# Six-axis Stewart platform with force-sensing legs

## Who needs it and why
Laboratories need the mass, centre of gravity and moments of inertia of machine parts. They want a six-legged platform that moves a test body in all six directions and reads the force in each leg.

## Volume and cost
- 10 a year, built to order
- Factory cost up to EUR 35,000, without the control cabinet
- Special tooling up to EUR 5,000 in all

## Motion and load
- Payload: 150 kg
- Heave: at least 180 mm
- From mid-height, one motion at a time: ±120 mm sideways, ±8° tilt, ±12° yaw
- Vertical speed of 200 mm/s and acceleration of 3 m/s² with the payload
- The mounting face sags by no more than 1 mm under 150 kg in the middle
- 2,000 h of motion, at half speed on average
- The payload stays up when power fails

## Size and mass
- Within 1.6 × 1.6 m in plan, platform centred
- Mounting face no more than 1.35 m above the floor at its lowest
- No more than 260 kg, without the cabinet

## What it must fit
- Test fixtures: M8 screws at 200 mm pitch
- Laboratory floor: M10 anchors
- Existing control cabinet: 230 V, 2.4 kW for all drives, cables with M12 connectors, and a protective conductor with an M8 lug

## Surroundings and rules
- Indoors, dry, with some workshop dust
- Electrical safety to EN 60204-1

## Left open
Processes and suppliers are the designer's choice.

## Design

## From payload to one leg

1. **Load cases.** With 150 kg and a top frame of about 45 kg, a centred leg carries 195 × 9.81 / (6 × cos 26°) = 0.35 kN. At the worst corner of the motion I estimate 0.87 kN. An upward 3 m/s² makes that 0.87 × 12.81 / 9.81 = 1.14 kN. The drives may push 3.9 kN for short times, so every joint is sized for that.

2. **Three pairs of feet.** The lower joints stand 608 mm out and the upper ones 555 mm, each pair 110 mm apart, with the top turned by 60°. A leg is 1,107 mm between centres and covers 488 mm sideways. Between the limit switches it has 200 mm of stroke, so heave is √(1,283.5² − 488²) − √(1,083.5² − 488²) = 220 mm.

## Letting the leg move, and reading only its force

3. **Two universal joints and a swivel.** Ball rod ends are cheaper, but usually tilt only about 15°; these joints turn up to 25° from the level pose. Two universals and a keyed slide give a leg five freedoms, and six such legs would lock the platform: 6 − 6 × 1 = 0. A swivel on two opposed 7004 bearings adds the sixth.

4. **Load cell above the cylinder.** At the foot, a cell would also weigh some 6 kg of motor and cylinder, whose share changes with lean. Above the push rod it escapes that weight and the friction of screw and rod seal. A 5 kN cell covers the 3.9 kN peak, but not a missed switch (see the weak spots).

5. **Needle bearings in the joints.** Preloaded bearings would remove play in twelve joints, but need costlier seats and setting. The cost aim decides for drawn cups on hardened 14 and 12 mm pins. Half the peak force on a trunnion, 10.6 mm from its socket, gives 1,950 × 10.6 / 269 = 77 MPa.

6. **Tilted lower channels.** A leg leans inward by atan(283 / 993) = 16°. Tilting the lower channels by 20° leaves the leg 4° off their middle. At the top the lean is 12°, which a level channel accepts, so it screws straight to the plate.

## Force, speed and stopping

7. **A 400 W servo on a 16 × 5 ball screw.** 1.27 N m gives 2π × 1.27 × 0.9 / 0.005 = 1.44 kN, rated as 1.3 kN; 3,000 rpm gives 250 mm/s. A 10 mm lead would double the speed but give 0.72 kN, below the 0.87 kN just to hold the payload. The 1.5 N m brake holds 2π × 1.5 / 0.005 = 1.9 kN.

8. **Motor in line, inside a cage.** A motor beside the barrel would shorten the leg, at the price of a belt and pulleys. The face is only 1.20 m high at its lowest, so that length is not needed. Four 10 mm tie rods take the load round the motor. Their M6 screws see up to 975 N / 20.1 mm² = 49 MPa at the peak, on top of their tightening.

9. **Screw bearings.** Two 60° bearings of 12 kN dynamic rating last (12 / 1.3)³ × 10⁶ / 180,000 = 4,400 h at rated force and full speed. That leaves out the pair's preload, which shortens it and has to be counted in before release.

10. **Buffers for a missed switch.** TPU rings leave 5 mm beyond each switch. The rear one has 90 × 500 / 25 = 1.8 kN/mm. With the drive pushing 3.9 kN, the payload 0.87 kN and an estimated 7 J in motion, it gives 6.5 mm and reaches 11.7 kN.

## Two frames with opposite needs

11. **Light, stiff top.** The plate is 15 mm aluminium. Two bonded bars of 25 × 30 mm raise the centre strip's second moment, at full plate thickness, from 42,000 to 610,000 mm⁴. A plain plate as stiff would be 37 mm thick and add about 35 kg; all five bars add 7.6 kg.

12. **Plain steel base.** It does not move, so 20 mm S235 is the cheap choice. A full hexagon would weigh 167 kg; two windows bring it to 93 kg.

## Five leads past a moving joint

13. **One free bow.** Motor, encoder, load-cell and two switch leads run down the leg and round its lower joint, clamped at both ends. The cell's lead also hangs in a rolling loop of 35 mm radius. Four M12 feed-throughs per leg meet the cabinet's cables, with codings that keep each of a leg's plugs out of that leg's other sockets. Each of the five panels has its own earth lead to the base, where an M8 stud takes the protective conductor.

## Making ten a year

Patterns and moulds would use up the tooling budget, so shapes suit general machines.

- **Laser-cut plate:** S235 base; 6061 top plate, feet, ribs, tray and panels. Ribs have tabs that place them for welding.
- **Milled 6061:** channels, cage plates, housings and nose caps. Pivot seats in the lower channels are reamed after welding, which moves the walls.
- **Turned or milled steel:** 42CrMo4 spiders and upper links; 16MnCr5 trunnion and cross pins, hardened and ground; C45 forks, tie rods, push rods, rod ends, nuts, pin screws, spacers and short links. Key strips are sawn from C45 key steel.
- **Other turned pieces:** 7075 sleeves, 6061 pistons, bronze end washers, acetal tip guides and TPU buffers.
- **Extruded 6063:** the barrel, whose long slots would be slow to mill. Its die is the one large item of special tooling. Its bore is finished by boring and honing, then hard-anodised.
- **Sawn 6063 bar:** stiffeners.
- **Nylon powder printing, PA12:** lead clamps and risers, which need no mould.
- **Bought:** motors, couplings, ball screws, bearings, load cells, bushes, wipers, switches, magnets, connectors and fasteners.

## Building and servicing it

1. Weld the three lower brackets, ream their seats and press in the needle cups and end washers. Dowel and screw them to the base.
2. Fit tray, panels, feed-throughs and earth leads.
3. Build each cylinder from its bearing housing upward, then add motor, tie rods and lower fork.
4. Screw the load cell to its rod end, set the cell's angle, and lock the jam nut. The remaining length error, up to 0.75 mm, goes into the encoder's zero.
5. Add swivel and spiders, stand each leg in its channel, and screw in the trunnion pins from outside. Clamp its leads to the base and plug them in.
6. Bond and screw the bars to the top plate and add its channels, with their needle cups and end washers. Hang it on a hoist, pin the legs one by one, and calibrate.

For service, a plugged port greases the ball nut with the leg at its zero. A motor comes out only after its cage is opened; I accept that for the straight load path. The cage carries its leg's load and the motor holds its brake, so the test body must come off and the top frame must hang on a hoist first.

## Check against the brief

- **Payload 150 kg:** met on estimate for a load centred near the face, 0.87 kN against 1.3 kN rated. A tall or off-centre test body must be calculated first.
- **Force in each leg:** every leg has its own cell, but how closely the six give mass, centre of gravity and moments of inertia isn't shown. The errors of cells, joint friction and lost motion have to be added up, against an accuracy that the buyer has yet to name.
- **Heave:** met, 220 mm.
- **Sideways, tilt and yaw:** met. At the asked limits every leg stays between its switches; ±8° uses strokes from about 0 to +150 mm, within −23 to +177 mm.
- **Speed:** met; 270 mm/s at the top, where the legs stand steepest.
- **Acceleration:** met by calculation, 1.14 kN before the rotor's own share. If all the 7 J of item 10 were the rotor's, that share would be 2 × 7 / 0.25² × 3 = 0.67 kN; the 3.9 kN peak covers both.
- **Sag:** estimated 0.6 mm, with a bounce at about 20 Hz; to be tested.
- **2,000 h:** the screw gives (7.6 / 1.14)³ × 10⁶ / 90,000 = 3,300 h. Joints, bush and leads are to be tested.
- **Power failure:** met, 1.9 kN of brake against 0.87 kN.
- **Plan:** met, 1,371 × 1,358 mm.
- **Face height:** met, 1.20 m at its lowest.
- **Mass:** met on estimate. The planning figure is 200 kg; adding up the pieces gives about 228 kg.
- **M8 fixtures at 200 mm pitch:** met, along the three long sides and on the centre strip, whose four holes also stand 200 mm apart. They lie in the 25 mm gap between its bars.
- **M10 anchors, M12 connectors and M8 lug:** met, with six 11 mm holes, M12 feed-throughs and an M8 stud.
- **230 V, 2.4 kW:** met for the asked motion; lifting payload and top frame takes 195 × 12.81 × 0.2 = 0.5 kW. All six motors at full output give 6 × 400 W = 2.4 kW, before losses, so the controller must keep their sum lower.
- **Dust:** sealed bearings, rod wipers and filtered breathers are fitted; to be tested.
- **EN 60204-1:** missed at the front leads, which could chafe (see below); the rest is to be tested with the cabinet.
- **Cost and tooling:** not costed. Prices of all pieces, of assembly and of the barrel's die must be added up against EUR 35,000 and EUR 5,000 before release. Needle cups and the steel base serve the first aim, general machining the second.

Weak spots:

- A leg has an estimated 0.25 mm of lost motion when its load reverses, which will disturb readings there. This stays open: the buyer must say whether tests will reverse a leg's load, as the brief doesn't. If they will, the joints need preloaded bearings.
- At 1.3 kN and full speed without pause, the screw would last only 1,100 h.
- After a missed switch, the load cell may see about 5.4 kN, above its 5 kN rating, and must be checked. I don't release it until the cell's maker confirms that overload, or a larger cell is fitted.
## Front leads too near their channel

The front leads clear their channel by an estimated 1 mm, and one of them carries 230 V, so I don't accept this. Before release their clamps must move until the bow passes the channel in every pose with more room than hand-laid leads can stray, and the new bends must be checked. The clamps' place and angle and the length of the bow have to be worked out together, with the six strokes at their limit switches in any mix. The model doesn't have this change yet.

design.py (build123d, millimetres) builds the pieces and their assembly, and ends with product, the parts list, where each made piece names the folder of its shop programs. Its other words: bodies: what moves as one, the first standing still; joins: how the copies of a body hold; joints: a tree, each at 0 in the pose drawn; stops: copies that meet at the end of a range; loops: pins that close a linkage; couples: gears, screws, belts and cables; cables: drawn only; order: each copy with the way it comes from, and how far; show: about six seconds of the product at work; carries: the load of its use; yearly: how many are made in a year; spec: the ratings, loads, sizes and flows of such a product; drives: what moves each axis; tools: tool points with their payload; unit: two parts of one bought reducer or screw. Part 1 of 3:

FILE: design.py
"""Six-axis Stewart platform: six universal-prismatic-revolute-universal legs, each with a servo cylinder and a load cell."""
import math

from build123d import *


# ---------------------------------------------------------------- fits and standard parts
LEAD_IN = 0.5  # chamfer of bores, spigots and shaft ends
REAMING = 0.2  # a reamed hole is drilled this much smaller
SLIP = 0.02  # off the shaft, in a located fit
DOWEL_PRESS, BEARING_PRESS, CASE_PRESS = 0.02, 0.01, 0.04  # P7 holes for dowels, k5 seats for inner rings, and the oversize of bush and wiper
GRIND_RELIEF_W, GRIND_RELIEF_DEEP = 1, 0.3  # at ground shoulders
PITCH = {4: 0.7, 5: 0.8, 6: 1, 8: 1.25, 10: 1.5, 16: 2}  # ISO 261, coarse
FINE = 1.5  # pitch of the large threads
CLEAR = {4: 4.5, 5: 5.5, 6: 6.6, 10: 11}  # ISO 273, medium
CAP_HEAD = {4: (7, 3), 5: (8.5, 4), 6: (10, 5)}  # ISO 4762: head diameter, key
FLAT_HEAD = {5: (11.2, 3), 6: (13.44, 4), 10: (22.4, 6)}  # ISO 10642: head diameter, key
COUNTERBORE = {5: 9, 6: 11}
SUNK = 0.2  # countersunk heads lie this far below the face
DOWEL_D, DOWEL_L, DOWEL_DEEP = 6, 16, 9  # ISO 2338
DOWEL_SLOT = 2  # the second of two close fits is a slot, this much longer than wide, which leaves their distance free

# ---------------------------------------------------------------- base
CORNERS = (0, 120, 240)
BASE_CORNER, BASE_SIDE, BASE_T = 715, 472, 20  # from the middle to a short edge and to a long edge
BASE_WINDOW_CORNER, BASE_WINDOW_SIDE, BASE_WINDOW_R, BASE_BAR = 480, 343, 10, 80
ANCHOR_X, ANCHOR_Y, ANCHOR_D = 161, 612, 11  # for M10 floor anchors
BRACKET_SCREW, BRACKET_SEAT, BRACKET_HOLE_X, BRACKET_HOLE_Y = 6, 6.5, 114, 63
FOOT_L, FOOT_W, FOOT_T = 250, 150, 15
FOOT_Y = BASE_CORNER - FOOT_W / 2
FOOT_DOWEL_X, FOOT_DOWEL_Y = 55, 55
RIB_T, RIB_X, RIB_TOE = 6, 75, 12
TAB_L, TAB_H, TAB_AT, MORTISE_L, MORTISE_W, MORTISE_DEEP = 40, 3.5, 90, 46, 6.2, 4  # the ribs' tabs
TILT = 20  # of the lower channels, inward
EARTH_SCREW, EARTH_X, EARTH_Y = 6, -100, 520  # where the front panel is bonded to the frame, behind its bracket
STUD_D, STUD_L, STUD_SUNK, STUD_X, STUD_Y = 8, 40, 18, 40, 495  # the supply's protective earth has a stud of its own
STUD_NUT_KEY, STUD_NUT_H, STUD_WASHER = 13, 6.8, (8.4, 16, 1.6)  # ISO 4032 and ISO 7089

# ---------------------------------------------------------------- channels
CHANNEL_L, CHANNEL_W, CHANNEL_H, CHANNEL_WALL, CHANNEL_FLOOR = 200, 150, 120, 20, 30
CHANNEL_GAP = CHANNEL_W - 2 * CHANNEL_WALL
RELIEF_W, RELIEF_FLOOR = 60, 18
PIVOT_X, PIVOT_Z, PIVOT_BORE = 55, 80, 20
PIVOT_SEAT = PIVOT_BORE - 0.04  # R7: press fit of an HK1414 needle cup in aluminium
INNER_WALL_L, INNER_WALL_R = 152, 6  # the front channel's inner wall is cut back, so that the leads swing clear of it
EAR_L, EAR_T = 250, 15
EAR_DOWEL_X = 88

# ---------------------------------------------------------------- top frame
TOP_Z, TOP_T = 1209, 15
TOP_CORNER, TOP_SIDE = 643, 426
TOP_WINDOW_CORNER, TOP_WINDOW_SIDE, TOP_WINDOW_END, TOP_WINDOW_R, TOP_BAR = 440, 276, 370, 2, 150
UPPER_Y = 555  # from the middle to the upper joints
PAD_W, PAD_DEEP, PAD_Y = 150, 1, 482
PAD_R = 6  # the cutter's corner
LOAD_SCREW, EDGE_ROW_Y, EDGE_ROW_X = 8, 371, (-300, -100, 100, 300)
BAR_ROW_Y = (-400, -200, 0, 200)  # between the two middle bars, and short of the bar across their end
STIFFENER_H, STIFFENER_L = 30, 750
STIFFENER_W, STIFFENER_SCREW, STIFFENER_SEAT, STIFFENER_TAP = 25, 5, 9, 10.5  # solid bar
STIFFENER_HOLES = (-345, -190, 0, 190, 345)  # none lies under a pad
MIDDLE_BAR_X, MIDDLE_BAR_GAP = 25, 2  # two more under the centre bar: 150 kg sinks its pad by 0.6, and bounces at 20 Hz

# ---------------------------------------------------------------- universal joints
FORK, FORK_L, LINK_BLOCK_L = 36, 83, 65
FORK_SLOT_DEEP, FORK_SLOT_R = 40, 8.2
FORK_ROLL = 50  # from the cage's side to the fork's pin, which stands square to the channel's bores
FORK_SPIGOT_D, FORK_SPIGOT_H, FORK_SCREW, FORK_TAP = 20, 3, 10, 22
FORK_DOWEL_D, FORK_DOWEL_L, FORK_DOWEL_AT, FORK_DOWEL_LEAD_IN = 5, 16, 12.5, 0.3
PIN_HEAD_D, PIN_HEAD_H = 20, 7
PIN_D, PIN_SCREW, PIN_SCREW_L, PIN_TAP, PIN_KEY = 12, 6, 9, 10.5, 5
KEY_DEEP, PIN_SCREW_KEY_DEEP = 4.5, 3.5  # hexagon sockets of the pins
NEEDLE_L, NEEDLE_PLAY = 14, 0.03  # sealed needle cups HK1414 RS and HK1214 2RS
WASHER_T = 1.5  # thrust washers
EYE_PLAY, END_PLAY = 0.15, 0.1  # at each washer: 0.3 in a fork and 0.2 in a channel, where the widths scatter by 0.21 and 0.12
EYE_WASHER_D, EYE_WASHER_BORE = 24, 12.2
END_WASHER_D, END_WASHER_BORE, END_WASHER_SPIGOT_H = 26, 15, 1.5  # its spigot centres it in the wall, and ends 0.5 short of the needle cup
CUP_SUNK = 4  # a stepped mandrel that lands on the wall presses the needle cup so deep, before the end washer goes in
SPIDER_LEAD_IN = 1  # on a spider's ends and on the end washers, which finds a channel from 2 mm aside
SPIDER_D, SPIDER_W, SPIDER_FLAT_L, SPIDER_EYE = 28, 16, 64, 16
EYE_SEAT = SPIDER_EYE - 0.02  # N7: press fit of an HK1214 needle cup in steel
SPIDER_RECESS_D, SPIDER_RECESS = EYE_WASHER_D + 0.2, (SPIDER_W - NEEDLE_L) / 2  # the cup is pressed in flush, and lies between the washers
FORK_SLOT = NEEDLE_L + 2 * (WASHER_T + EYE_PLAY)
SPIDER_END = CHANNEL_GAP / 2 - WASHER_T - END_PLAY  # faced to suit, where welding has moved a channel's walls
TRUNNION_D, TRUNNION_L, TRUNNION_HEAD_D, TRUNNION_HEAD_H, TRUNNION_KEY = 14, 18, 19, 3.5, 6
# A trunnion pin runs on at its full diameter into a reamed socket, which takes its moment (20 N m at the peak force) with 57 MPa.
# It is tightened to 15 N m, with locking compound: 10 kN on the socket's floor of 90 mm2, or 110 MPa.
TRUNNION_SUNK, TRUNNION_TAPER_L, TRUNNION_TAPER, REAMER_SHORT = 18, 1, 0.3, 0.5
TRUNNION_THREAD, TRUNNION_THREAD_L, SPIDER_TAP = 8, 13, 33

# ---------------------------------------------------------------- cage and motor
PLATE, PLATE_T = 92, 15
TIE_D, TIE_L, TIE_AT = 10, 208, 37
TIE_THREAD, TIE_THREAD_L, TIE_SCREW, TIE_TAP, TOMMY_D, TOMMY_Z = 8, 14, 6, 18, 3, 30
PLATE_BORE = 40
SENSOR_SLOT_L, SENSOR_SLOT_W, SENSOR_Y = 58, 7, -35  # cable way
LEAD_GATE = 16  # opens the cable way to the plate's edge, so that a lead goes in with its plug on
MOTOR, MOTOR_L, MOTOR_CHAMFER = 60, 136, 3
MOTOR_PILOT_D, MOTOR_PILOT_H, MOTOR_PCD, MOTOR_FLANGE_T = 50, 3, 70, 6  # 60 mm servo flange
MOTOR_SHAFT_D, MOTOR_SHAFT_L, MOTOR_SCREW, MOTOR_TAP = 14, 30, 4, 10
MOTOR_HOLE_AT = MOTOR_PCD / 2 / math.sqrt(2)
MOTOR_SOCKET_X, MOTOR_SOCKET_Y, MOTOR_SOCKET_Z = 10, -40, -50
BELL_L = 56
BELL_BORE, BELL_NECK_D, BELL_NECK_L, BELL_SPIGOT_H = 44, 32, 3, 3
BELL_KEY_HOLE_D = 6  # lets a key reach each hub's screw
HUB_D, HUB_L, JAW_GAP, JAW_L, STAR_T, STAR_CORE_D = 30, 11, 13, 11.5, 10, 14  # size 14 jaw coupling
HUB_SCREW, HUB_SCREW_AT, HUB_SCREW_SEAT, HUB_SLIT = 4, 10.5, 3, 1.2  # a hub clamps its shaft without play, and has a key as well
PARALLEL_KEYS = {14: (5, 20, 3, 2.3), 10: (3, 10, 1.8, 1.4)}  # DIN 6885 A, by shaft: width, length, depth in the shaft and in the hub

# ---------------------------------------------------------------- cylinder
BARREL, BARREL_R, HOUSING_L, BARREL_L, NOSE_L = 50, 7, 35, 331, 35
BARREL_BORE, BARREL_SCREW, BARREL_SEAT, BARREL_HOLE_AT, BARREL_TAP = 42, 5, 5.5, 18.5, 23
BORE_STOCK = 1  # the profile's bore is this much smaller; it is bored, honed to H8 and hard-anodised
SPIGOT_D, SPIGOT_H, HOUSING_SPIGOT_H = BARREL_BORE - 2 * SLIP, 4, 3
STRIP_W, STRIP_T, STRIP_Y, STRIP_WAY = 6, 4, 19, 6.2  # key steel that keeps the piston from turning
SPIGOT_FLAT_Y, STRIP_WAY_Y = STRIP_Y - 0.05, STRIP_Y + STRIP_T + 0.1
SWITCH_D, SWITCH_L, SWITCH_X, SWITCH_Y, SWITCH_WAY_D, SWITCH_MOUTH = 4, 22, 12, -22.2, 4.2, 3.2  # 4 mm C-slots
SWITCH_ENTRY_L, SWITCH_ENTRY_W = 26, 4.4  # where a switch is laid into its slot
LEAD_SLOT_W, LEAD_SLOT_END = 6, 82  # above the rear switch its slot is milled open, so that the load cell's lead drops in with both plugs on
COVER_WEB, COVER_SQUEEZE, LEAD_RAMP = 0.8, 0.15, 26  # a soft strip shuts that slot, but for a length at each end, where the lead climbs out
VENT_THREAD, VENT_THREAD_L, VENT_Z = 5, 3.5, 12  # the cylinder breathes through a filter
SCREW_D, SCREW_LEAD, SCREW_L = 16, 5, 300  # ball screw
SCREW_JOURNAL_D, SCREW_JOURNAL_L, SCREW_DRIVE_D, SCREW_TIP_D, SCREW_TIP_L = 12, 30, 10, 10, 12
NUT_D, NUT_L, NUT_NOSE_L, PISTON_THREAD = 32, 30, 12, 26  # ball nut with a threaded nose
NUT_PROUD, NUT_FLATS, NUT_FLATS_L = 8, 27, 7  # it stands out of the piston, and one spanner holds it while another turns the rod
GREASE_THREAD, GREASE_PLUG_L, GREASE_PLUG_HEAD_D, GREASE_PLUG_HEAD_H = 6, 3.5, 10, 3  # the port in the barrel
GREASE_Z, GREASE_WAY_D, GREASE_FUNNEL_D = 14, 3, 6  # on the piston, for a pointed nozzle; under the port when the leg is at 0
GREASE_GROOVE_D, GREASE_BLEED_D = 29, 1  # a groove round the nut leads to its balls, and a fine hole to the key strip
SCREW_BEARING = (12, 32, 10)  # 7602012, a 60 degree screw support bearing: 12 kN dynamic and 20 kN static each way, 4000 h at the rated force and speed
SCREW_BEARING_Z, SHOULDER_D, SHOULDER_RELIEF, FLOOR_BORE = 12, 26, 1, 18
RING_THREAD, RING_THREAD_L, RING_NOSE_D, RING_NOSE_L, RING_SLOT_W, RING_SLOT_DEEP = 35, 10, 31.5, 5, 5, 2.5
# The buffers are TPU of 60 Shore D (90 MPa), and have room to swell in the barrel: 1.8 kN a mm at the rear, 1.3 kN at the front.
# They are sized for a missed limit switch, with the drive still pushing 3.9 kN at full speed, and 7 J in rotor and payload.
# The rear one then gives 6.5 mm at 11.7 kN, the front one 7.4 mm at 9.7 kN. Screw and bearings carry 6.3 kN of it, or 8.3 kN without a payload.
REAR_BUFFER_D, REAR_BUFFER_L, FRONT_BUFFER_D, FRONT_BUFFER_BORE, FRONT_BUFFER_L = 31, 25, 37.6, 30.5, 26  # the ball nut lands on one, the piston on the other
FRONT_BUFFER_NECK_D, BUFFER_SUNK, BUFFER_PLAY = 35.8, 1.5, 0.2  # each is glued into a seat
PISTON_D, PISTON_L, PISTON_BORE, PISTON_RECESS = 41, 57, NUT_D + 0.05, NUT_L - NUT_PROUD
PISTON_KEYWAY_W, PISTON_KEYWAY_Y = STRIP_W + 0.1, 18.7
BAND_T, BAND_SEAT_D, BAND_W, BAND_GROOVE_W, BAND_FROM_END, BAND_GAP = 2, 37.9, 5.6, 5.8, 4, 8
MAGNET_T, MAGNET_SEAT_D, MAGNET_W, MAGNET_GROOVE_W, MAGNET_Z = 3, 34, 8, 8.2, 31  # a ring that is poled along the leg
GUIDE_D, GUIDE_BORE, GUIDE_L, GUIDE_VENT_D, GUIDE_VENT_AT = 19.7, SCREW_TIP_D + 0.1, 8, 2, 7.4
ROD_D, ROD_L = 30, 289
ROD_PLAY, ROD_BORE, ROD_BORE_L, ROD_THREAD_L = 0.05, 20, 250, 20  # reamed to H8 as far as the tip guide runs
ROD_END_THREAD, ROD_END_SUNK, ROD_TAP = 22, 19, 24
COLLAR_L, JAM_GAP, JAM_NUT_L = 5, 1, 9  # the rod end may stand half a turn further in or out
ROD_END_L = COLLAR_L + JAM_GAP + JAM_NUT_L  # from the rod to the load cell
ROD_FLATS, ROD_FLATS_L = 27, 8  # for a spanner; they never enter the wiper
BUSH_D, BUSH_L, WIPER_D, WIPER_L, NOSE_BORE, NOSE_SCREW_SUNK = 34, 25, 40, 8, 31, 10
WIPER_CASE_L, WIPER_LIP_T, WIPER_SQUEEZE = 5, 1.3, 0.25
SPARE = 5  # travel left between a limit switch's trip and the buffer
SWITCH_REACH = 6  # the magnet gives 13 mT along a slot, and the switch's 2.8 mT this far to each side, so that it stays on in the buffer

# ---------------------------------------------------------------- load cell and swivel
CELL_D, CELL_L, CELL_RIM_L, CELL_TOP_D = 105, 64, 49, 71
CELL_THREAD, CELL_STUD_L, CELL_TAP = 16, 22, 26
NECK_D, NECK_L, SLEEVE_D, SLEEVE_L = 30, 31, 60, 70
SHANK_D, SHANK_END = 30, 161  # from the upper pin to the sleeve
SWIVEL_BEARING = (20, 42, 12)  # 7004
SLEEVE_LIP_T, SLEEVE_LIP_D, SLEEVE_RELIEF, SWIVEL_SHOULDER_D = 6, 31, 1, 35
SLEEVE_THREAD, SLEEVE_THREAD_L, SPACER_L = 48, 14, 16
LINK_SHOULDER_D, LINK_SHOULDER_L, LINK_THREAD_L = 26, 2, 10
CLOSURE_THREAD_L, CLOSURE_FLOOR, SPANNER_HOLE_D, SPANNER_HOLE_AT, SPANNER_HOLE_DEEP = 12, 10, 4, 19, 5

# ---------------------------------------------------------------- leads
LEADS = {"power": 8, "encoder": 5, "front switch": 2.9, "rear switch": 2.9, "load cell": 3.8}  # diameters
LEAD_PLACES = {"power": 13, "encoder": 3, "front switch": -4, "rear switch": -9.5, "load cell": -15.5}  # across a clamp
PAST_MOTOR = {"front switch": -20, "rear switch": -23.2, "load cell": -26.8}  # beside the motor, far from the power lead
CLAMP_L, CLAMP_W, CLAMP_T, CLAMP_SCREW, CLAMP_SCREW_X, CLAMP_TAP = 52, 15, 7, 4, 21.5, 8  # half of a lead clamp
CLAMP_SQUEEZE, FLARE, FLARE_L = 0.3, 1.2, 4  # its grooves are tight on the sheaths, and open out at both ends
NOTCH_R = 3  # the clamp's seat in the cage bottom
FRONT_BOW, REAR_BOW = (105, 118), (130, 145)  # how long a free bow keeps the heading of the cage's clamp, and of the base's
PLUG_D, PLUG_L, PLUG_THREAD, PLUG_REACH, SOCKET_BOSS_L = 16, 36, 12, 8, 20  # IEC 61076 M12
INSERT, INSERT_PLAY = 0.7, 0.2  # the carrier of the shrouded contacts, as a share of the thread's diameter
CELL_PLUG_D, CELL_PLUG_L, CELL_PLUG_THREAD, CELL_PLUG_X, CELL_PLUG_Y = 10, 24, 8, -36, -29  # IEC 61076 M8 plug
LOOP_L, LOOP_R = 135, 35  # the cell's lead hangs in a loop that rolls with the stroke, on a radius of nine diameters
CLIP_W, CLIP_T, CLIP_REACH, CLIP_SCREW, CLIP_SCREW_X, CLIP_Z, CLIP_TAP = 10, 1.2, 10, 4, 12, 15, 7  # P-clip on the nose cap
PANEL_L, PANEL_H, PANEL_T, PANEL_SCREW, PANEL_TAP = 116, 60, 10, 5, 12  # the socket panel of the two front legs
SOCKET_PITCH, SOCKET_THREAD = 28, 16  # M16 x 1.5 for M12 feed-throughs
TRAY_T, TRAY_RIM, TRAY_SCREW, TRAY_CLAMP_Y = 6, 5, 6, 115  # a tray carries that panel, and the clamps before it
FRONT_PANEL_Y, FRONT_TRAY_W, FRONT_TRAY_WIDE_Y, FRONT_TRAY_Y = 295, 200, 90, 145  # on the base's centre bar
FRONT_CLAMP_X, FRONT_CLAMP_TURN, FRONT_TRAY_HOLES = 70, 30, [(-25, -130), (25, -130)]
REAR_CLAMP_X, REAR_CLAMP_Y, REAR_CLAMP_TURN, RISER_T, RISER_TAP = 232, 157, 10, 8, 11  # a rear leg's clamp stands on the base's bar, beside its bracket
REAR_PANEL_H, REAR_PANEL_T, REAR_PANEL_END, REAR_PANEL_EAR, REAR_PANEL_TAP = 30, 12, 55, 63, 13  # and beyond it that leg's own low panel
REAR_EARTH_X, REAR_EARTH_REACH = 56, 80  # the panel's earth screw on its ear

# ---------------------------------------------------------------- where the joints are
BRACKETS = [Rot(0, 0, a) * Pos(0, -FOOT_Y, BASE_T) for a in CORNERS]
CHANNEL_ON_FOOT = Pos(0, FOOT_W / 2, FOOT_T) * Rot(-TILT, 0, 0) * Pos(0, -CHANNEL_W / 2, 0)
LOWER_CHANNELS = [bracket * CHANNEL_ON_FOOT for bracket in BRACKETS]
TOP = Pos(0, 0, TOP_Z) * Rot(0, 0, 180)
UPPER_CHANNELS = [Rot(0, 0, a + 60) * Pos(0, -UPPER_Y, TOP_Z) * Rot(180, 0, 0) for a in CORNERS]
FLIP = Rot(180, 0, 0)
SLOTS_ASIDE = (4, 5)  # these two barrels stand a quarter turn round on their cages, with switches and ports to the side


def at(place, x=0, y=0, z=0):
    return (place * Pos(x, y, z)).position


def way(place, x=0, y=0, z=0):
    return (at(place, x, y, z) - place.position).normalized()


class Leg:
    """The frames of one leg: z runs along the leg, a fork's x along its pin, a spider's z along its trunnions."""

    def __init__(self, number, corner, hand):
        self.number, self.corner, self.hand = number, corner, hand
        self.channel = LOWER_CHANNELS[corner]
        upper = UPPER_CHANNELS[corner if hand > 0 else corner - 1]
        self.foot, self.head = at(self.channel, hand * PIVOT_X, 0, PIVOT_Z), at(upper, -hand * PIVOT_X, 0, PIVOT_Z)
        self.length, self.axis = (self.head - self.foot).length, (self.head - self.foot).normalized()
        self.forks, self.spiders = [], []
        for centre, across, along in ((self.foot, way(self.channel, y=-1), self.axis), (self.head, way(upper, y=1), -self.axis)):
            pin = across.cross(along).normalized()
            self.forks.append(Location(Plane(centre, x_dir=pin, z_dir=along)))
            self.spiders.append(Location(Plane(centre, x_dir=pin, z_dir=across)))
        self.cage = self.forks[0] * Rot(0, 0, -hand * FORK_ROLL)
        self.barrel = self.cage * Rot(0, 0, -90 if number in SLOTS_ASIDE else 0)

    def in_cage(self, z, x=0, y=0):
        return self.cage * Pos(x, y, z)

    def up(self, z, x=0, y=0):
        return self.barrel * Pos(x, y, z)


LEGS = [Leg(2 * corner + k + 1, corner, hand) for corner in range(3) for k, hand in enumerate((1, -1))]

# Stations along a leg, from its lower joint
Z_TIE = FORK_L + PLATE_T
Z_TOP_PLATE = Z_TIE + TIE_L
Z_MOTOR = Z_TOP_PLATE - BELL_L
Z_MOTOR_HUB = Z_MOTOR + MOTOR_SHAFT_L
Z_SCREW_HUB = Z_MOTOR_HUB + JAW_GAP
Z_HOUSING = Z_TOP_PLATE + PLATE_T
Z_BEARINGS = Z_HOUSING + SCREW_BEARING_Z
Z_SCREW = Z_BEARINGS + 2 * SCREW_BEARING[2]
Z_BARREL = Z_HOUSING + HOUSING_L
Z_NOSE = Z_BARREL + BARREL_L
Z_SLEEVE = LEGS[0].length - SHANK_END - SLEEVE_L
Z_CELL = Z_SLEEVE - NECK_L - CELL_L
Z_ROD = Z_CELL - ROD_END_L - ROD_L
Z_PISTON = Z_ROD - PISTON_L
Z_NUT = Z_PISTON - NUT_PROUD
Z_REAR_BUFFER, Z_FRONT_BUFFER = Z_BARREL + SPIGOT_H - BUFFER_SUNK, Z_NOSE - SPIGOT_H + BUFFER_SUNK - FRONT_BUFFER_L
TRAVEL = [round(Z_REAR_BUFFER + REAR_BUFFER_L - Z_NUT, 2), round(Z_FRONT_BUFFER - Z_ROD, 2)]  # 210 in all
Z_SWITCHES = [Z_PISTON + MAGNET_Z + end for end in (TRAVEL[0] + SPARE - SWITCH_REACH, TRAVEL[1] - SPARE + SWITCH_REACH)]
Z_CLIP = Z_NOSE + CLIP_Z
SWIVEL_SEAT = SLEEVE_L - SLEEVE_LIP_T - SLEEVE_RELIEF  # in the sleeve, from its lower end
SWIVEL_STACK = 2 * SWIVEL_BEARING[2] + SPACER_L
LINK_SEAT = SHANK_END + SLEEVE_L - SWIVEL_SEAT  # on the upper link, from its pin
LINK_L = LINK_SEAT + SWIVEL_STACK + LINK_THREAD_L - 2


# ---------------------------------------------------------------- patterns and features
def square(x, y=None):
    return [(i * x, j * (y or x)) for i, j in ((1, 1), (-1, 1), (-1, -1), (1, -1))]


def threefold(points):
    turned_round = [Vector(x, y).rotate(Axis.Z, a) for a in CORNERS for x, y in points]
    return [(p.X, p.Y) for p in turned_round]


def placed(points, *places):
    return [(p.X, p.Y) for p in (at(place, x, y) for place in places for x, y in points)]


def hexagon(corner, side):
    """Corners of a frame's outline; a short edge faces -y."""
    half = (2 * side - corner) / math.sqrt(3)
    return threefold([(-half, -corner), (half, -corner)])


def windows(corner, side, end, bar):
    """Corners of the two windows beside a frame's centre bar, anticlockwise; end: where the bar begins."""
    right = [(bar / 2, -end), hexagon(end, side)[1], *hexagon(corner, side)[2:4], (bar / 2, side)]
    return right, [(-x, y) for x, y in reversed(right)]


def level(z, down=False):
    """A plane at height z, whose holes go down into the piece, or up from its underside."""
    return Plane(origin=(0, 0, z), x_dir=(1, 0, 0), z_dir=(0, 0, -1 if down else 1))


def spots(points, z, down=False):
    return Locations(*[Pos(x, y, z) * (FLIP if down else Pos()) for x, y in points])


def on_rear(width, x, z):
    """A place on the rear of a leg's piece of that width, with its z outward."""
    return Pos(x, -width / 2, z) * Rot(90, 0, 0)


BELOW, ABOVE = (Align.CENTER, Align.CENTER, Align.MAX), (Align.CENTER, Align.CENTER, Align.MIN)


def sink(d, mouth):
    Cone(d / 2, mouth / 2, (mouth - d) / 2, align=BELOW, mode=Mode.SUBTRACT)


def hole(d, depth, lead=0):
    Cylinder(d / 2, depth, align=BELOW, mode=Mode.SUBTRACT)
    if lead:
        sink(d, d + 2 * lead)


def drilled(d, depth, lead=0):
    """A blind hole that ends in the drill's point."""
    hole(d, depth, lead)
    with Locations((0, 0, -depth)):
        Cone(0, d / 2, 0.3 * d, align=BELOW, mode=Mode.SUBTRACT)


def slot_size(d):
    """Length and width of the slot for a dowel."""
    return d + SLIP + DOWEL_SLOT, d + SLIP


def dowel_slot(d, depth, lead):
    """The room of a blind slot along x, with its lead-in."""
    length, width = slot_size(d)
    with BuildPart() as room:
        with BuildSketch():
            SlotOverall(length, width)
        extrude(amount=-depth)
        with BuildSketch():
            SlotOverall(length + 2 * lead, width + 2 * lead)
        extrude(amount=-lead, taper=45)
    return room.part


def dowel_seats(first, second):
    """In a piece's back: a reamed hole locates it, and a slot in line with that stops it from turning."""
    with spots([first], 0, down=True):
        hole(DOWEL_D, DOWEL_DEEP, LEAD_IN)
    with spots([second], 0, down=True):
        add(dowel_slot(DOWEL_D, DOWEL_DEEP, LEAD_IN), mode=Mode.SUBTRACT)


def countersink_d(d):
    return FLAT_HEAD[d][0] + 2 * SUNK


def tap_drill(d, depth, pitch=None):
    """Diameter and depth of the core hole for a blind thread."""
    pitch = pitch or PITCH[d]
    return round((d - pitch) * 10 + 0.01) / 10, depth + 2 * pitch


def tapped(d, depth, pitch=None):
    hole(d, depth)
    hole(*tap_drill(d, depth, pitch))


def hex_socket(key, depth):
    with BuildSketch() as socket:
        RegularPolygon(key / 2, 6, major_radius=False)
    return Solid.extrude(socket.face(), (0, 0, -depth))


def key_drill(key, depth):
    """The hole that a socket is broached from."""
    return key + 0.1, depth + 0.5


def key_socket(key, depth):
    hole(*key_drill(key, depth))
    add(hex_socket(key, depth), mode=Mode.SUBTRACT)


def section(points):
    """Half section of a turned piece, from (diameter, z) points."""
    with BuildSketch(Plane.XZ) as half:
        Polygon(*[(d / 2, z) for d, z in points], align=None)
    return half.sketch


def relief(d, pitch):
    """Diameter and width of a thread's undercut (DIN 76)."""
    return d - 1.5 * pitch, 2 * pitch


def stud(d, pitch, z, length):
    """Outline of a thread from its shoulder at z to its tip, which is length further."""
    (neck, width), lead, sign = relief(d, pitch), 0.75 * pitch, math.copysign(1, length)
    return [(neck, z), (neck, z + sign * width), (d, z + sign * width), (d, z + length - sign * lead), (d - 2 * lead, z + length)]


def edge(d, z, sign, size=LEAD_IN):
    """A chamfered outer edge at z, from the face to the diameter, which runs on toward sign."""
    return [(d - 2 * size, z), (d, z + sign * size)]


def mouth(d, z, sign, size=LEAD_IN):
    """A chamfered bore at z, from the face to the diameter, which runs on toward sign."""
    return [(d + 2 * size, z), (d, z + sign * size)]


def spigot(d, z, height):
    revolve(section([(0, z), (d, z), *edge(d, z + height, -math.copysign(1, height))[::-1], (0, z + height)]), Axis.Z)


# ---------------------------------------------------------------- frames
ANCHORS = threefold([(-ANCHOR_X, -ANCHOR_Y), (ANCHOR_X, -ANCHOR_Y)])
BRACKET_HOLES = square(BRACKET_HOLE_X, BRACKET_HOLE_Y)
FOOT_DOWELS = [(-FOOT_DOWEL_X, FOOT_DOWEL_Y), (FOOT_DOWEL_X, FOOT_DOWEL_Y)]
BASE_TAPS = threefold([(x, y - FOOT_Y) for x, y in BRACKET_HOLES])
BASE_DOWELS = threefold([(x, y - FOOT_Y) for x, y in FOOT_DOWELS])
FOOT_MORTISES = [(x, FOOT_W / 2 - TAB_AT) for x in (-RIB_X, RIB_X)]
PANEL_SCREWS = [(x, PANEL_T / 2) for x in (-SOCKET_PITCH, SOCKET_PITCH)]
SOCKETS = [(x + side * SOCKET_PITCH, y + PANEL_H / 2) for side in (-1, 1) for x, y in square(SOCKET_PITCH / 2)]
CLAMP_HOLES = [(-CLAMP_SCREW_X, 0), (CLAMP_SCREW_X, 0)]
# The tray's origin lies under its panel, and its y runs on toward the cabinet. The leads run through a clamp toward its -y.
TRAY = Pos(0, -FRONT_PANEL_Y, BASE_T)
FRONT_CLAMPS = {hand: Pos(hand * FRONT_CLAMP_X, -TRAY_CLAMP_Y, TRAY_T) * Rot(0, 0, 180 + hand * FRONT_CLAMP_TURN) for hand in (1, -1)}
BASE_TRAY_TAPS, FRONT_TRAY_TAPS = placed(FRONT_TRAY_HOLES, TRAY), placed(CLAMP_HOLES, *FRONT_CLAMPS.values())
TRAY_END = [(PANEL_L / 2, PANEL_T + TRAY_RIM), (-PANEL_L / 2, PANEL_T + TRAY_RIM)]
FRONT_TRAY_OUTLINE = [*[(side * FRONT_TRAY_W / 2, -y) for side in (-1, 1) for y in (FRONT_TRAY_Y, FRONT_TRAY_WIDE_Y)[::side]], *TRAY_END]
REAR_LEGS = LEGS[2:]
RISERS = {leg: BRACKETS[leg.corner] * Pos(leg.hand * REAR_CLAMP_X, REAR_CLAMP_Y) * Rot(0, 0, 180 - leg.hand * REAR_CLAMP_TURN) for leg in REAR_LEGS}
REAR_STANDS = {leg: RISERS[leg] * Pos(0, -TRAY_CLAMP_Y - REAR_PANEL_T / 2) for leg in REAR_LEGS}  # under the middle of a panel
REAR_SOCKET_X = {kind: (1.5 - k) * SOCKET_PITCH for k, kind in enumerate(("power", "encoder", "switch", "load cell"))}
REAR_SOCKETS = [(x, REAR_PANEL_H / 2) for x in REAR_SOCKET_X.values()]
REAR_PANEL_HOLES = [(-SOCKET_PITCH, 0), (SOCKET_PITCH, 0)]
RISER_TAPS, REAR_PANEL_TAPS = placed(CLAMP_HOLES, *RISERS.values()), placed(REAR_PANEL_HOLES, *REAR_STANDS.values())
# Each panel has an earth lead of its own to the frame; a tag's x runs along its lead
FRAME_EARTHS = [Pos(EARTH_X, -EARTH_Y, BASE_T), *[stand * Pos(-leg.hand * REAR_EARTH_X, -REAR_EARTH_REACH) * Rot(0, 0, 90) for leg, stand in REAR_STANDS.items()]]
EARTH_TAPS = placed([(0, 0)], *FRAME_EARTHS)
EAR_DOWELS = [(-EAR_DOWEL_X, 0), (EAR_DOWEL_X, 0)]
TOP_TAPS = threefold([(x, y - UPPER_Y) for x, y in BRACKET_HOLES])
TOP_DOWELS = threefold([(x, y - UPPER_Y) for x, y in EAR_DOWELS])
LOAD_HOLES = threefold([(x, EDGE_ROW_Y) for x in EDGE_ROW_X]) + [(0, y) for y in BAR_ROW_Y]
STIFFENERS = [*[Rot(0, 0, a) * Pos(0, TOP_WINDOW_SIDE + STIFFENER_W / 2) for a in CORNERS],
              *[Pos(x, TOP_WINDOW_SIDE - MIDDLE_BAR_GAP - STIFFENER_L / 2) * Rot(0, 0, 90) for x in (-MIDDLE_BAR_X, MIDDLE_BAR_X)]]
STIFFENER_ROW = [(x, 0) for x in STIFFENER_HOLES]
STIFFENER_TAPS = placed(STIFFENER_ROW, *STIFFENERS)
BASE_OUTLINE, BASE_WINDOWS = hexagon(BASE_CORNER, BASE_SIDE), windows(BASE_WINDOW_CORNER, BASE_WINDOW_SIDE, BASE_WINDOW_CORNER, BASE_BAR)
TOP_OUTLINE, TOP_WINDOWS = hexagon(TOP_CORNER, TOP_SIDE), windows(TOP_WINDOW_CORNER, TOP_WINDOW_SIDE, TOP_WINDOW_END, TOP_BAR)


def frame_outline(corners, openings, radius):
    with BuildSketch() as cut_out:
        for opening in openings:
            Polygon(*opening, align=None)
        fillet(cut_out.vertices(), radius)
    with BuildSketch() as outline:
        Polygon(*corners, align=None)
        add(cut_out.sketch, mode=Mode.SUBTRACT)
    return outline.sketch


def make_base_plate():
    with BuildPart() as plate:
        extrude(frame_outline(BASE_OUTLINE, BASE_WINDOWS, BASE_WINDOW_R), BASE_T)
        with spots(ANCHORS, BASE_T):
            hole(ANCHOR_D, BASE_T)
        with spots(BASE_TAPS, BASE_T):
            hole(BRACKET_SCREW, BASE_T)
        with spots(EARTH_TAPS, BASE_T):
            hole(EARTH_SCREW, BASE_T)
        with spots([(STUD_X, -STUD_Y)], BASE_T):
            hole(STUD_D, BASE_T)
        with spots(BASE_DOWELS, BASE_T):
            drilled(DOWEL_D - DOWEL_PRESS, DOWEL_DEEP, LEAD_IN)
        with spots(BASE_TRAY_TAPS, BASE_T):
            hole(TRAY_SCREW, BASE_T)
        with spots(RISER_TAPS, BASE_T):
            tapped(CLAMP_SCREW, RISER_TAP)
        with spots(REAR_PANEL_TAPS, BASE_T):
            tapped(PANEL_SCREW, REAR_PANEL_TAP)
    return plate.part


def make_foot():
    with BuildPart() as foot:
        Box(FOOT_L, FOOT_W, FOOT_T, align=ABOVE)
        with spots(BRACKET_HOLES, FOOT_T):
            hole(CLEAR[BRACKET_SCREW], FOOT_T)
            hole(COUNTERBORE[BRACKET_SCREW], BRACKET_SEAT)
        dowel_seats(*FOOT_DOWELS)
        with BuildSketch(level(FOOT_T)):
            with Locations(*FOOT_MORTISES):
                SlotOverall(MORTISE_L, MORTISE_W, rotation=90)
        extrude(amount=-MORTISE_DEEP, mode=Mode.SUBTRACT)
    return foot.part


def rib_outline():
    """Anticlockwise; the origin is the line on which the channel meets the foot, and x runs outward."""
    def sloped(x, y):
        p = Vector(x, y).rotate(Axis.Z, TILT)
        return p.X, p.Y
    near, far = TAB_AT - TAB_L / 2 + 0.5, TAB_AT + TAB_L / 2 - 0.5
    return [(RIB_TOE, 0), (near, 0), (near, -TAB_H), (far, -TAB_H), (far, 0), (FOOT_W, 0),
            sloped(CHANNEL_W, 0), sloped(far, 0), sloped(far, TAB_H), sloped(near, TAB_H), sloped(near, 0), sloped(RIB_TOE, 0)]


def make_rib():
    with BuildPart() as rib:
        with BuildSketch():
            Polygon(*rib_outline(), align=None)
        extrude(amount=RIB_T)
    return rib.part


def make_front_tray():
    with BuildPart() as tray:
        with BuildSketch():
            Polygon(*FRONT_TRAY_OUTLINE, align=None)
        extrude(amount=TRAY_T)
        with spots(FRONT_TRAY_HOLES, TRAY_T):
            hole(CLEAR[TRAY_SCREW], TRAY_T)
        with spots(FRONT_TRAY_TAPS, TRAY_T):
            hole(CLAMP_SCREW, TRAY_T)
        with spots(PANEL_SCREWS, 0, down=True):
            hole(CLEAR[PANEL_SCREW], TRAY_T)
            sink(CLEAR[PANEL_SCREW], countersink_d(PANEL_SCREW))
    return tray.part


def make_socket_panel():
    """Lies flat: y is its height, z its thickness."""
    with BuildPart() as panel:
        Box(PANEL_L, PANEL_H, PANEL_T, align=(Align.CENTER, Align.MIN, Align.MIN))
        with spots(SOCKETS, PANEL_T):
            hole(SOCKET_THREAD, PANEL_T)
        with spots([(0, PANEL_H / 2)], PANEL_T):
            hole(EARTH_SCREW, PANEL_T)
        with Locations(*[Pos(x, 0, z) * Rot(90, 0, 0) for x, z in PANEL_SCREWS]):
            tapped(PANEL_SCREW, PANEL_TAP)
    return panel.part


def make_rear_panel():
    """Lies flat, like the front panel. It is turned round for the other hand, so that its ear points outward."""
    with BuildPart() as panel:
        with Locations((-REAR_PANEL_END, 0, 0)):
            Box(REAR_PANEL_END + REAR_PANEL_EAR, REAR_PANEL_H, REAR_PANEL_T, align=Align.MIN)
        with spots(REAR_SOCKETS, REAR_PANEL_T):
            hole(SOCKET_THREAD, REAR_PANEL_T)
        with Locations(Pos(0, REAR_PANEL_H, REAR_PANEL_T / 2) * Rot(-90, 0, 0)):
            with Locations(*REAR_PANEL_HOLES):
                hole(CLEAR[PANEL_SCREW], REAR_PANEL_H)
            with Locations((REAR_EARTH_X, 0)):
                tapped(EARTH_SCREW, PANEL_TAP)
    return panel.part


def make_clamp_riser():
    """Lifts a rear leg's bow off the base, and brings its leads level with their sockets."""
    with BuildPart() as riser:
        Box(CLAMP_L, CLAMP_W, RISER_T, align=ABOVE)
        with spots(CLAMP_HOLES, RISER_T):
            hole(CLEAR[CLAMP_SCREW], RISER_T)
    return riser.part


def make_lead_clamp():
    """One half: the leads run along y, and the other half lies against z = 0."""
    with BuildPart() as clamp:
        Box(CLAMP_L, CLAMP_W, CLAMP_T, align=ABOVE)
        with spots(CLAMP_HOLES, CLAMP_T):
            hole(CLEAR[CLAMP_SCREW], CLAMP_T)
        for lead, x in LEAD_PLACES.items():
            d = LEADS[lead] - CLAMP_SQUEEZE
            with Locations(*[Pos(x, 0, 0) * Rot(a, 0, 0) * Pos(0, 0, CLAMP_W / 2) for a in (90, -90)]):
                hole(d, CLAMP_W / 2)
                Cone(d / 2, d / 2 + FLARE, FLARE_L, align=BELOW, mode=Mode.SUBTRACT)
    return clamp.part


def channel_body():
    """Runs along x; its back lies on z = 0."""
    with BuildPart() as channel:
        Box(CHANNEL_L, CHANNEL_W, CHANNEL_H, align=ABOVE)
        for width, floor in ((CHANNEL_GAP, CHANNEL_FLOOR), (RELIEF_W, RELIEF_FLOOR)):
            with Locations((0, 0, floor)):
                Box(CHANNEL_L, width, CHANNEL_H, align=ABOVE, mode=Mode.SUBTRACT)
        with Locations(*[Pos(x, y, PIVOT_Z) * Rot(-math.copysign(90, y), 0, 0) for x, y in square(PIVOT_X, CHANNEL_W / 2)]):
            hole(PIVOT_SEAT, CHANNEL_WALL, LEAD_IN)
    return channel.part


def make_rear_channel():
    with BuildPart() as channel:
        add(channel_body())
        with BuildSketch():
            with Locations(*FOOT_MORTISES):
                SlotOverall(MORTISE_L, MORTISE_W, rotation=90)
        extrude(amount=MORTISE_DEEP, mode=Mode.SUBTRACT)
    return channel.part


INNER_WALL_Y = (CHANNEL_W - CHANNEL_WALL) / 2


def make_front_channel():
    with BuildPart() as channel:
        add(make_rear_channel())
        with BuildSketch(level(CHANNEL_FLOOR)):
            with Locations((0, INNER_WALL_Y)):
                Rectangle(CHANNEL_L, CHANNEL_WALL)
                RectangleRounded(INNER_WALL_L, CHANNEL_WALL, INNER_WALL_R, mode=Mode.SUBTRACT)
        extrude(amount=CHANNEL_H, mode=Mode.SUBTRACT)
    return channel.part


def make_upper_channel():
    with BuildPart() as channel:
        add(channel_body())
        Box(EAR_L, CHANNEL_W, EAR_T, align=ABOVE)
        with spots(BRACKET_HOLES, EAR_T):
            hole(CLEAR[BRACKET_SCREW], EAR_T)
            hole(COUNTERBORE[BRACKET_SCREW], BRACKET_SEAT)
        dowel_seats(*EAR_DOWELS)
    return channel.part


def make_top_plate():
    with BuildPart() as plate:
        extrude(frame_outline(TOP_OUTLINE, TOP_WINDOWS, TOP_WINDOW_R), TOP_T)
        with BuildSketch(level(TOP_T)):  # level pads for a test load
            with PolarLocations(PAD_Y + PAD_W, 3, start_angle=-90):
                RectangleRounded(2 * PAD_W, PAD_W, PAD_R)
            Rectangle(2 * TOP_BAR, PAD_W)
        extrude(amount=-PAD_DEEP, mode=Mode.SUBTRACT)
        with spots(LOAD_HOLES, TOP_T):
            hole(LOAD_SCREW, TOP_T)
        with spots(TOP_TAPS, TOP_T):
            hole(BRACKET_SCREW, TOP_T)
        with spots(TOP_DOWELS, 0, down=True):
            drilled(DOWEL_D - DOWEL_PRESS, DOWEL_DEEP, LEAD_IN)
        with spots(STIFFENER_TAPS, 0, down=True):
            tapped(STIFFENER_SCREW, STIFFENER_TAP)
    return plate.part


def make_stiffener():
    """Its back, which is bonded to the top plate, lies on z = 0."""
    with BuildPart() as bar:
        Box(STIFFENER_L, STIFFENER_W, STIFFENER_H, align=BELOW)
        with spots(STIFFENER_ROW, -STIFFENER_H, down=True):
            hole(CLEAR[STIFFENER_SCREW], STIFFENER_H)
            hole(COUNTERBORE[STIFFENER_SCREW], STIFFENER_SEAT)
    return bar.part


# ---------------------------------------------------------------- universal joints
def make_spider():
    with BuildPart() as spider:
        Cylinder(SPIDER_D / 2, 2 * SPIDER_END)
        chamfer(spider.edges().filter_by(GeomType.CIRCLE), SPIDER_LEAD_IN)
        with Locations(*[Rot(0, a, 0) * Pos(0, 0, SPIDER_W / 2) for a in (90, -90)]):
            Box(SPIDER_FLAT_L, SPIDER_D, SPIDER_W, align=ABOVE, mode=Mode.SUBTRACT)
            hole(SPIDER_RECESS_D, SPIDER_RECESS)  # keeps a thrust washer
        with Locations(*[Rot(0, a, 0) * Pos(0, 0, SPIDER_W / 2 - SPIDER_RECESS) for a in (90, -90)]):
            hole(EYE_SEAT, SPIDER_W / 2, 0.3)
        with Locations(Pos(0, 0, SPIDER_END), FLIP * Pos(0, 0, SPIDER_END)):
            hole(TRUNNION_D, TRUNNION_SUNK - REAMER_SHORT, 0.3)
            hole(TRUNNION_D - REAMING, TRUNNION_SUNK)
            tapped(TRUNNION_THREAD, SPIDER_TAP)
    return spider.part


END_WASHER_L = WASHER_T + END_WASHER_SPIGOT_H


def end_washer_outline():
    """From the spigot's end to the face on which the spider runs."""
    return [*edge(PIVOT_BORE, END_WASHER_L, -1, 0.3), (PIVOT_BORE, WASHER_T), (END_WASHER_D, WASHER_T), *edge(END_WASHER_D, 0, 1, SPIDER_LEAD_IN)[::-1]]


def make_end_washer():
    with BuildPart() as washer:
        revolve(section([(END_WASHER_BORE, END_WASHER_L), *end_washer_outline(), (END_WASHER_BORE, 0)]), Axis.Z)
    return washer.part


def ground(d, z, length):
    """Outline of a ground seat from its shoulder at z, with the relief, to its chamfered end."""
    sign, neck = math.copysign(1, length), d - 2 * GRIND_RELIEF_DEEP
    return [(neck, z), (neck, z + sign * GRIND_RELIEF_W), (d, z + sign * GRIND_RELIEF_W), *edge(d, z + length, -sign)[::-1]]


def head_outline(d, z, height):
    return [(0, z + height), *edge(d, z + height, -1), (d, z)]


TRUNNION_TIP = -TRUNNION_SUNK - TRUNNION_THREAD_L

def trunnion_outline():
    """From the head to the tip: one ground diameter, as journal and in the socket, then the thread."""
    d = TRUNNION_D - SLIP / 2
    return [*ground(d, TRUNNION_L, -TRUNNION_L)[:-2], (d, TRUNNION_TAPER_L - TRUNNION_SUNK), (d - 2 * TRUNNION_TAPER, -TRUNNION_SUNK),
            *stud(TRUNNION_THREAD, PITCH[TRUNNION_THREAD], -TRUNNION_SUNK, -TRUNNION_THREAD_L)]


def make_trunnion_pin():
    """The spider's end lies on z = 0."""
    with BuildPart() as pin:
        revolve(section([*head_outline(TRUNNION_HEAD_D, TRUNNION_L, TRUNNION_HEAD_H), *trunnion_outline(), (0, TRUNNION_TIP)]), Axis.Z)
        with Locations((0, 0, TRUNNION_L + TRUNNION_HEAD_H)):
            key_socket(TRUNNION_KEY, KEY_DEEP)
    return pin.part


def make_cross_pin():
    with BuildPart() as pin:
        revolve(section([*head_outline(PIN_HEAD_D, 0, PIN_HEAD_H), *ground(PIN_D - SLIP / 2, 0, -FORK), (0, -FORK)]), Axis.Z)
        with Locations((0, 0, PIN_HEAD_H)):
            key_socket(PIN_KEY, KEY_DEEP)
        with spots([(0, 0)], -FORK, down=True):
            tapped(PIN_SCREW, PIN_TAP)
    return pin.part


def make_pin_screw():
    with BuildPart() as screw:
        revolve(section([*head_outline(PIN_HEAD_D, 0, PIN_HEAD_H), *stud(PIN_SCREW, PITCH[PIN_SCREW], 0, -PIN_SCREW_L), (0, -PIN_SCREW_L)]), Axis.Z)
        with Locations((0, 0, PIN_HEAD_H)):
            key_socket(PIN_KEY, PIN_SCREW_KEY_DEEP)
    return screw.part


def fork_body(length):
    """The pin runs along x through the origin, and the shank along +z."""
    with BuildPart() as fork:
        Box(FORK, FORK, length, align=ABOVE)
        Cylinder(FORK / 2, FORK, rotation=(0, 90, 0))
        with BuildSketch(Plane.XZ):
            RectangleRounded(FORK_SLOT, 2 * FORK_SLOT_DEEP, FORK_SLOT_R)
        extrude(amount=FORK, both=True, mode=Mode.SUBTRACT)
        with Locations(*[Rot(0, a, 0) * Pos(0, 0, FORK / 2) for a in (90, -90)]):
            hole(PIN_D, FORK / 2, LEAD_IN)
    return fork.part


def make_lower_fork():
    with BuildPart() as fork:
        add(fork_body(FORK_L))
        spigot(FORK_SPIGOT_D - SLIP, FORK_L, FORK_SPIGOT_H)
        with Locations((0, 0, FORK_L + FORK_SPIGOT_H)):
            tapped(FORK_SCREW, FORK_TAP)
        with Locations((FORK_DOWEL_AT, FORK_DOWEL_AT, FORK_L)):
            hole(FORK_DOWEL_D - DOWEL_PRESS, DOWEL_DEEP, FORK_DOWEL_LEAD_IN)
    return fork.part


def link_outline():
    """The upper link's shank, from the fork to the end."""
    seat_d, thread_from = SWIVEL_BEARING[0] + BEARING_PRESS, LINK_L - LINK_THREAD_L
    return [(SHANK_D, LINK_BLOCK_L), *edge(SHANK_D, LINK_SEAT - LINK_SHOULDER_L, -1)[::-1], (LINK_SHOULDER_D, LINK_SEAT - LINK_SHOULDER_L),
            (LINK_SHOULDER_D, LINK_SEAT), *ground(seat_d, LINK_SEAT, thread_from - LINK_SEAT), *stud(SWIVEL_BEARING[0], 1, thread_from, LINK_THREAD_L)]


def make_upper_link():
    with BuildPart() as link:
        add(fork_body(LINK_BLOCK_L))
        revolve(section([(0, LINK_BLOCK_L), *link_outline(), (0, LINK_L)]), Axis.Z)
    return link.part


# ---------------------------------------------------------------- cage
PLATE_SLOT_AT, PLATE_SLOTS = FORK_DOWEL_AT * math.sqrt(2), [45 + hand * FORK_ROLL for hand in (1, -1)]  # radial, for the fork's dowel: one for each hand
NOTCH_L, NOTCH_Y = CLAMP_L + 2 * NOTCH_R, CLAMP_T - PLATE / 2
CAGE_CLAMP = Pos(0, NOTCH_Y, PLATE_T / 2) * Rot(90, 0, 0)


def make_cage_bottom():
    with BuildPart() as plate:
        Box(PLATE, PLATE, PLATE_T, align=ABOVE)
        with Locations((0, 0, PLATE_T)):
            hole(CLEAR[FORK_SCREW], PLATE_T)
            sink(CLEAR[FORK_SCREW], countersink_d(FORK_SCREW))
        with Locations(FLIP):
            hole(FORK_SPIGOT_D, FORK_SPIGOT_H + 0.5, LEAD_IN)
        with Locations(*[Rot(0, 0, a) * Pos(PLATE_SLOT_AT, 0) * FLIP for a in PLATE_SLOTS]):
            add(dowel_slot(FORK_DOWEL_D, DOWEL_DEEP, FORK_DOWEL_LEAD_IN), mode=Mode.SUBTRACT)
        with spots(square(TIE_AT), 0, down=True):
            hole(CLEAR[TIE_SCREW], PLATE_T)
            sink(CLEAR[TIE_SCREW], countersink_d(TIE_SCREW))
        with BuildSketch():
            with Locations((0, -PLATE / 2)):
                RectangleRounded(NOTCH_L, 2 * CLAMP_T, NOTCH_R)
        extrude(amount=PLATE_T, mode=Mode.SUBTRACT)
        with Locations(CAGE_CLAMP), Locations(*CLAMP_HOLES):
            tapped(CLAMP_SCREW, CLAMP_TAP)
    return plate.part


def make_cage_top():
    with BuildPart() as plate:
        Box(PLATE, PLATE, PLATE_T, align=ABOVE)
        with Locations(Pos(0, 0, PLATE_T), FLIP):
            hole(PLATE_BORE, PLATE_T, LEAD_IN)
        with spots(square(TIE_AT), 0, down=True):
            hole(TIE_THREAD, PLATE_T)
        with spots(square(BARREL_HOLE_AT), 0, down=True):
            hole(CLEAR[BARREL_SCREW], PLATE_T)
            hole(COUNTERBORE[BARREL_SCREW], BARREL_SEAT)
        with spots(square(MOTOR_HOLE_AT), 0, down=True):
            tapped(MOTOR_SCREW, MOTOR_TAP)
        with BuildSketch():
            with Locations((0, SENSOR_Y)):
                SlotOverall(SENSOR_SLOT_L, SENSOR_SLOT_W)
                Rectangle(LEAD_GATE, PLATE / 2 + SENSOR_Y, align=(Align.CENTER, Align.MAX))
        extrude(amount=PLATE_T, mode=Mode.SUBTRACT)
    return plate.part


def make_tie_rod():
    with BuildPart() as rod:
        revolve(section([(0, 0), (TIE_D, 0), (TIE_D, TIE_L), *stud(TIE_THREAD, PITCH[TIE_THREAD], TIE_L, TIE_THREAD_L), (0, TIE_L + TIE_THREAD_L)]), Axis.Z)
        with Locations(FLIP):
            tapped(TIE_SCREW, TIE_TAP)
        with Locations(Pos(TIE_D / 2, 0, TOMMY_Z) * Rot(0, 90, 0)):
            hole(TOMMY_D, TIE_D)  # for a tommy bar
    return rod.part


def motor_outline():
    with BuildSketch() as outline:
        Rectangle(MOTOR, MOTOR)
        chamfer(outline.vertices(), MOTOR_CHAMFER)
    return outline.sketch


BELL_KEY_HOLES = [(HUB_SCREW_AT, MOTOR_SHAFT_L - HUB_L / 2), (-HUB_SCREW_AT, MOTOR_SHAFT_L + JAW_GAP + HUB_L / 2)]  # x and z, in the rear face


def make_coupling_housing():
    with BuildPart() as housing:
        extrude(motor_outline(), BELL_L)
        spigot(PLATE_BORE - 2 * SLIP, BELL_L, BELL_SPIGOT_H)
        with Locations(FLIP):
            hole(MOTOR_PILOT_D, MOTOR_PILOT_H + 0.5, LEAD_IN)
            hole(BELL_BORE, BELL_L - BELL_NECK_L)
            hole(BELL_NECK_D, BELL_L + BELL_SPIGOT_H)
        with spots(square(MOTOR_HOLE_AT), BELL_L):
            hole(CLEAR[MOTOR_SCREW], BELL_L)
        with Locations(*[on_rear(MOTOR, x, z) for x, z in BELL_KEY_HOLES]):
            hole(BELL_KEY_HOLE_D, MOTOR / 2)
    return housing.part


# ---------------------------------------------------------------- cylinder
def barrel_outline():
    with BuildSketch() as outline:
        RectangleRounded(BARREL, BARREL, BARREL_R)
    return outline.sketch


def barrel_spigot(z, buffer_d, down):
    """Enters the barrel and seats a buffer; its flat holds one end of the key strip in its groove."""
    sign = -1 if down else 1
    spigot(SPIGOT_D, z, sign * SPIGOT_H)
    with spots([(0, SPIGOT_FLAT_Y)], z + sign * SPIGOT_H / 2):
        Box(SPIGOT_D, STRIP_T, SPIGOT_H, align=(Align.CENTER, Align.MIN, Align.CENTER), mode=Mode.SUBTRACT)
    with spots([(0, 0)], z + sign * SPIGOT_H, down):
        hole(buffer_d + BUFFER_PLAY, BUFFER_SUNK)


RING_TAP = SCREW_BEARING_Z - RING_NOSE_L / 2  # end of the ring nut's thread in the housing
SHOULDER_Z = SCREW_BEARING_Z + 2 * SCREW_BEARING[2]
VENT_PLACE = on_rear(BARREL, 0, VENT_Z)
GREASE_PORT_Z = round(Z_PISTON + GREASE_Z - Z_BARREL)
GREASE_PORT, CLIP_PLACE = on_rear(BARREL, 0, GREASE_PORT_Z), on_rear(BARREL, CLIP_SCREW_X, CLIP_Z)


def make_bearing_housing():
    with BuildPart() as housing:
        extrude(barrel_outline(), HOUSING_L)
        spigot(PLATE_BORE - 2 * SLIP, 0, -HOUSING_SPIGOT_H)
        barrel_spigot(HOUSING_L, REAR_BUFFER_D, down=False)
        with spots([(0, 0)], -HOUSING_SPIGOT_H, down=True):
            hole(RING_THREAD, HOUSING_SPIGOT_H + RING_TAP)
            hole(RING_THREAD - FINE, HOUSING_SPIGOT_H + SCREW_BEARING_Z)
            hole(SCREW_BEARING[1], HOUSING_SPIGOT_H + SHOULDER_Z)
            hole(SHOULDER_D, HOUSING_SPIGOT_H + SHOULDER_Z + SHOULDER_RELIEF)
            hole(FLOOR_BORE, HOUSING_SPIGOT_H + HOUSING_L + SPIGOT_H)
        with spots(square(BARREL_HOLE_AT), HOUSING_L):
            hole(CLEAR[BARREL_SCREW], HOUSING_L)
    return housing.part


RING_BACK = -RING_NOSE_L - RING_THREAD_L


def ring_nut_outline():
    return [*edge(RING_NOSE_D, 0, -1, 0.3), (RING_NOSE_D, -RING_NOSE_L), (RING_THREAD, -RING_NOSE_L - FINE), (RING_THREAD, RING_BACK)]


def make_ring_nut():
    """Its nose, which clamps the outer rings, lies on z = 0."""
    with BuildPart() as nut:
        revolve(section([(SHOULDER_D, 0), *ring_nut_outline(), (SHOULDER_D, RING_BACK)]), Axis.Z)
        with Locations((0, 0, RING_BACK)):
            Box(RING_THREAD, RING_SLOT_W, RING_SLOT_DEEP, align=ABOVE, mode=Mode.SUBTRACT)  # for a pin key
    return nut.part


def barrel_section(bore=BARREL_BORE):
    with BuildSketch() as profile:
        add(barrel_outline())
        Circle(bore / 2, mode=Mode.SUBTRACT)
        Rectangle(STRIP_WAY, STRIP_WAY_Y, align=(Align.CENTER, Align.MIN), mode=Mode.SUBTRACT)
        with Locations((-SWITCH_X, SWITCH_Y), (SWITCH_X, SWITCH_Y)):
            Circle(SWITCH_WAY_D / 2, mode=Mode.SUBTRACT)
            Rectangle(SWITCH_MOUTH, SWITCH_WAY_D, align=(Align.CENTER, Align.MAX), mode=Mode.SUBTRACT)
    return profile.sketch
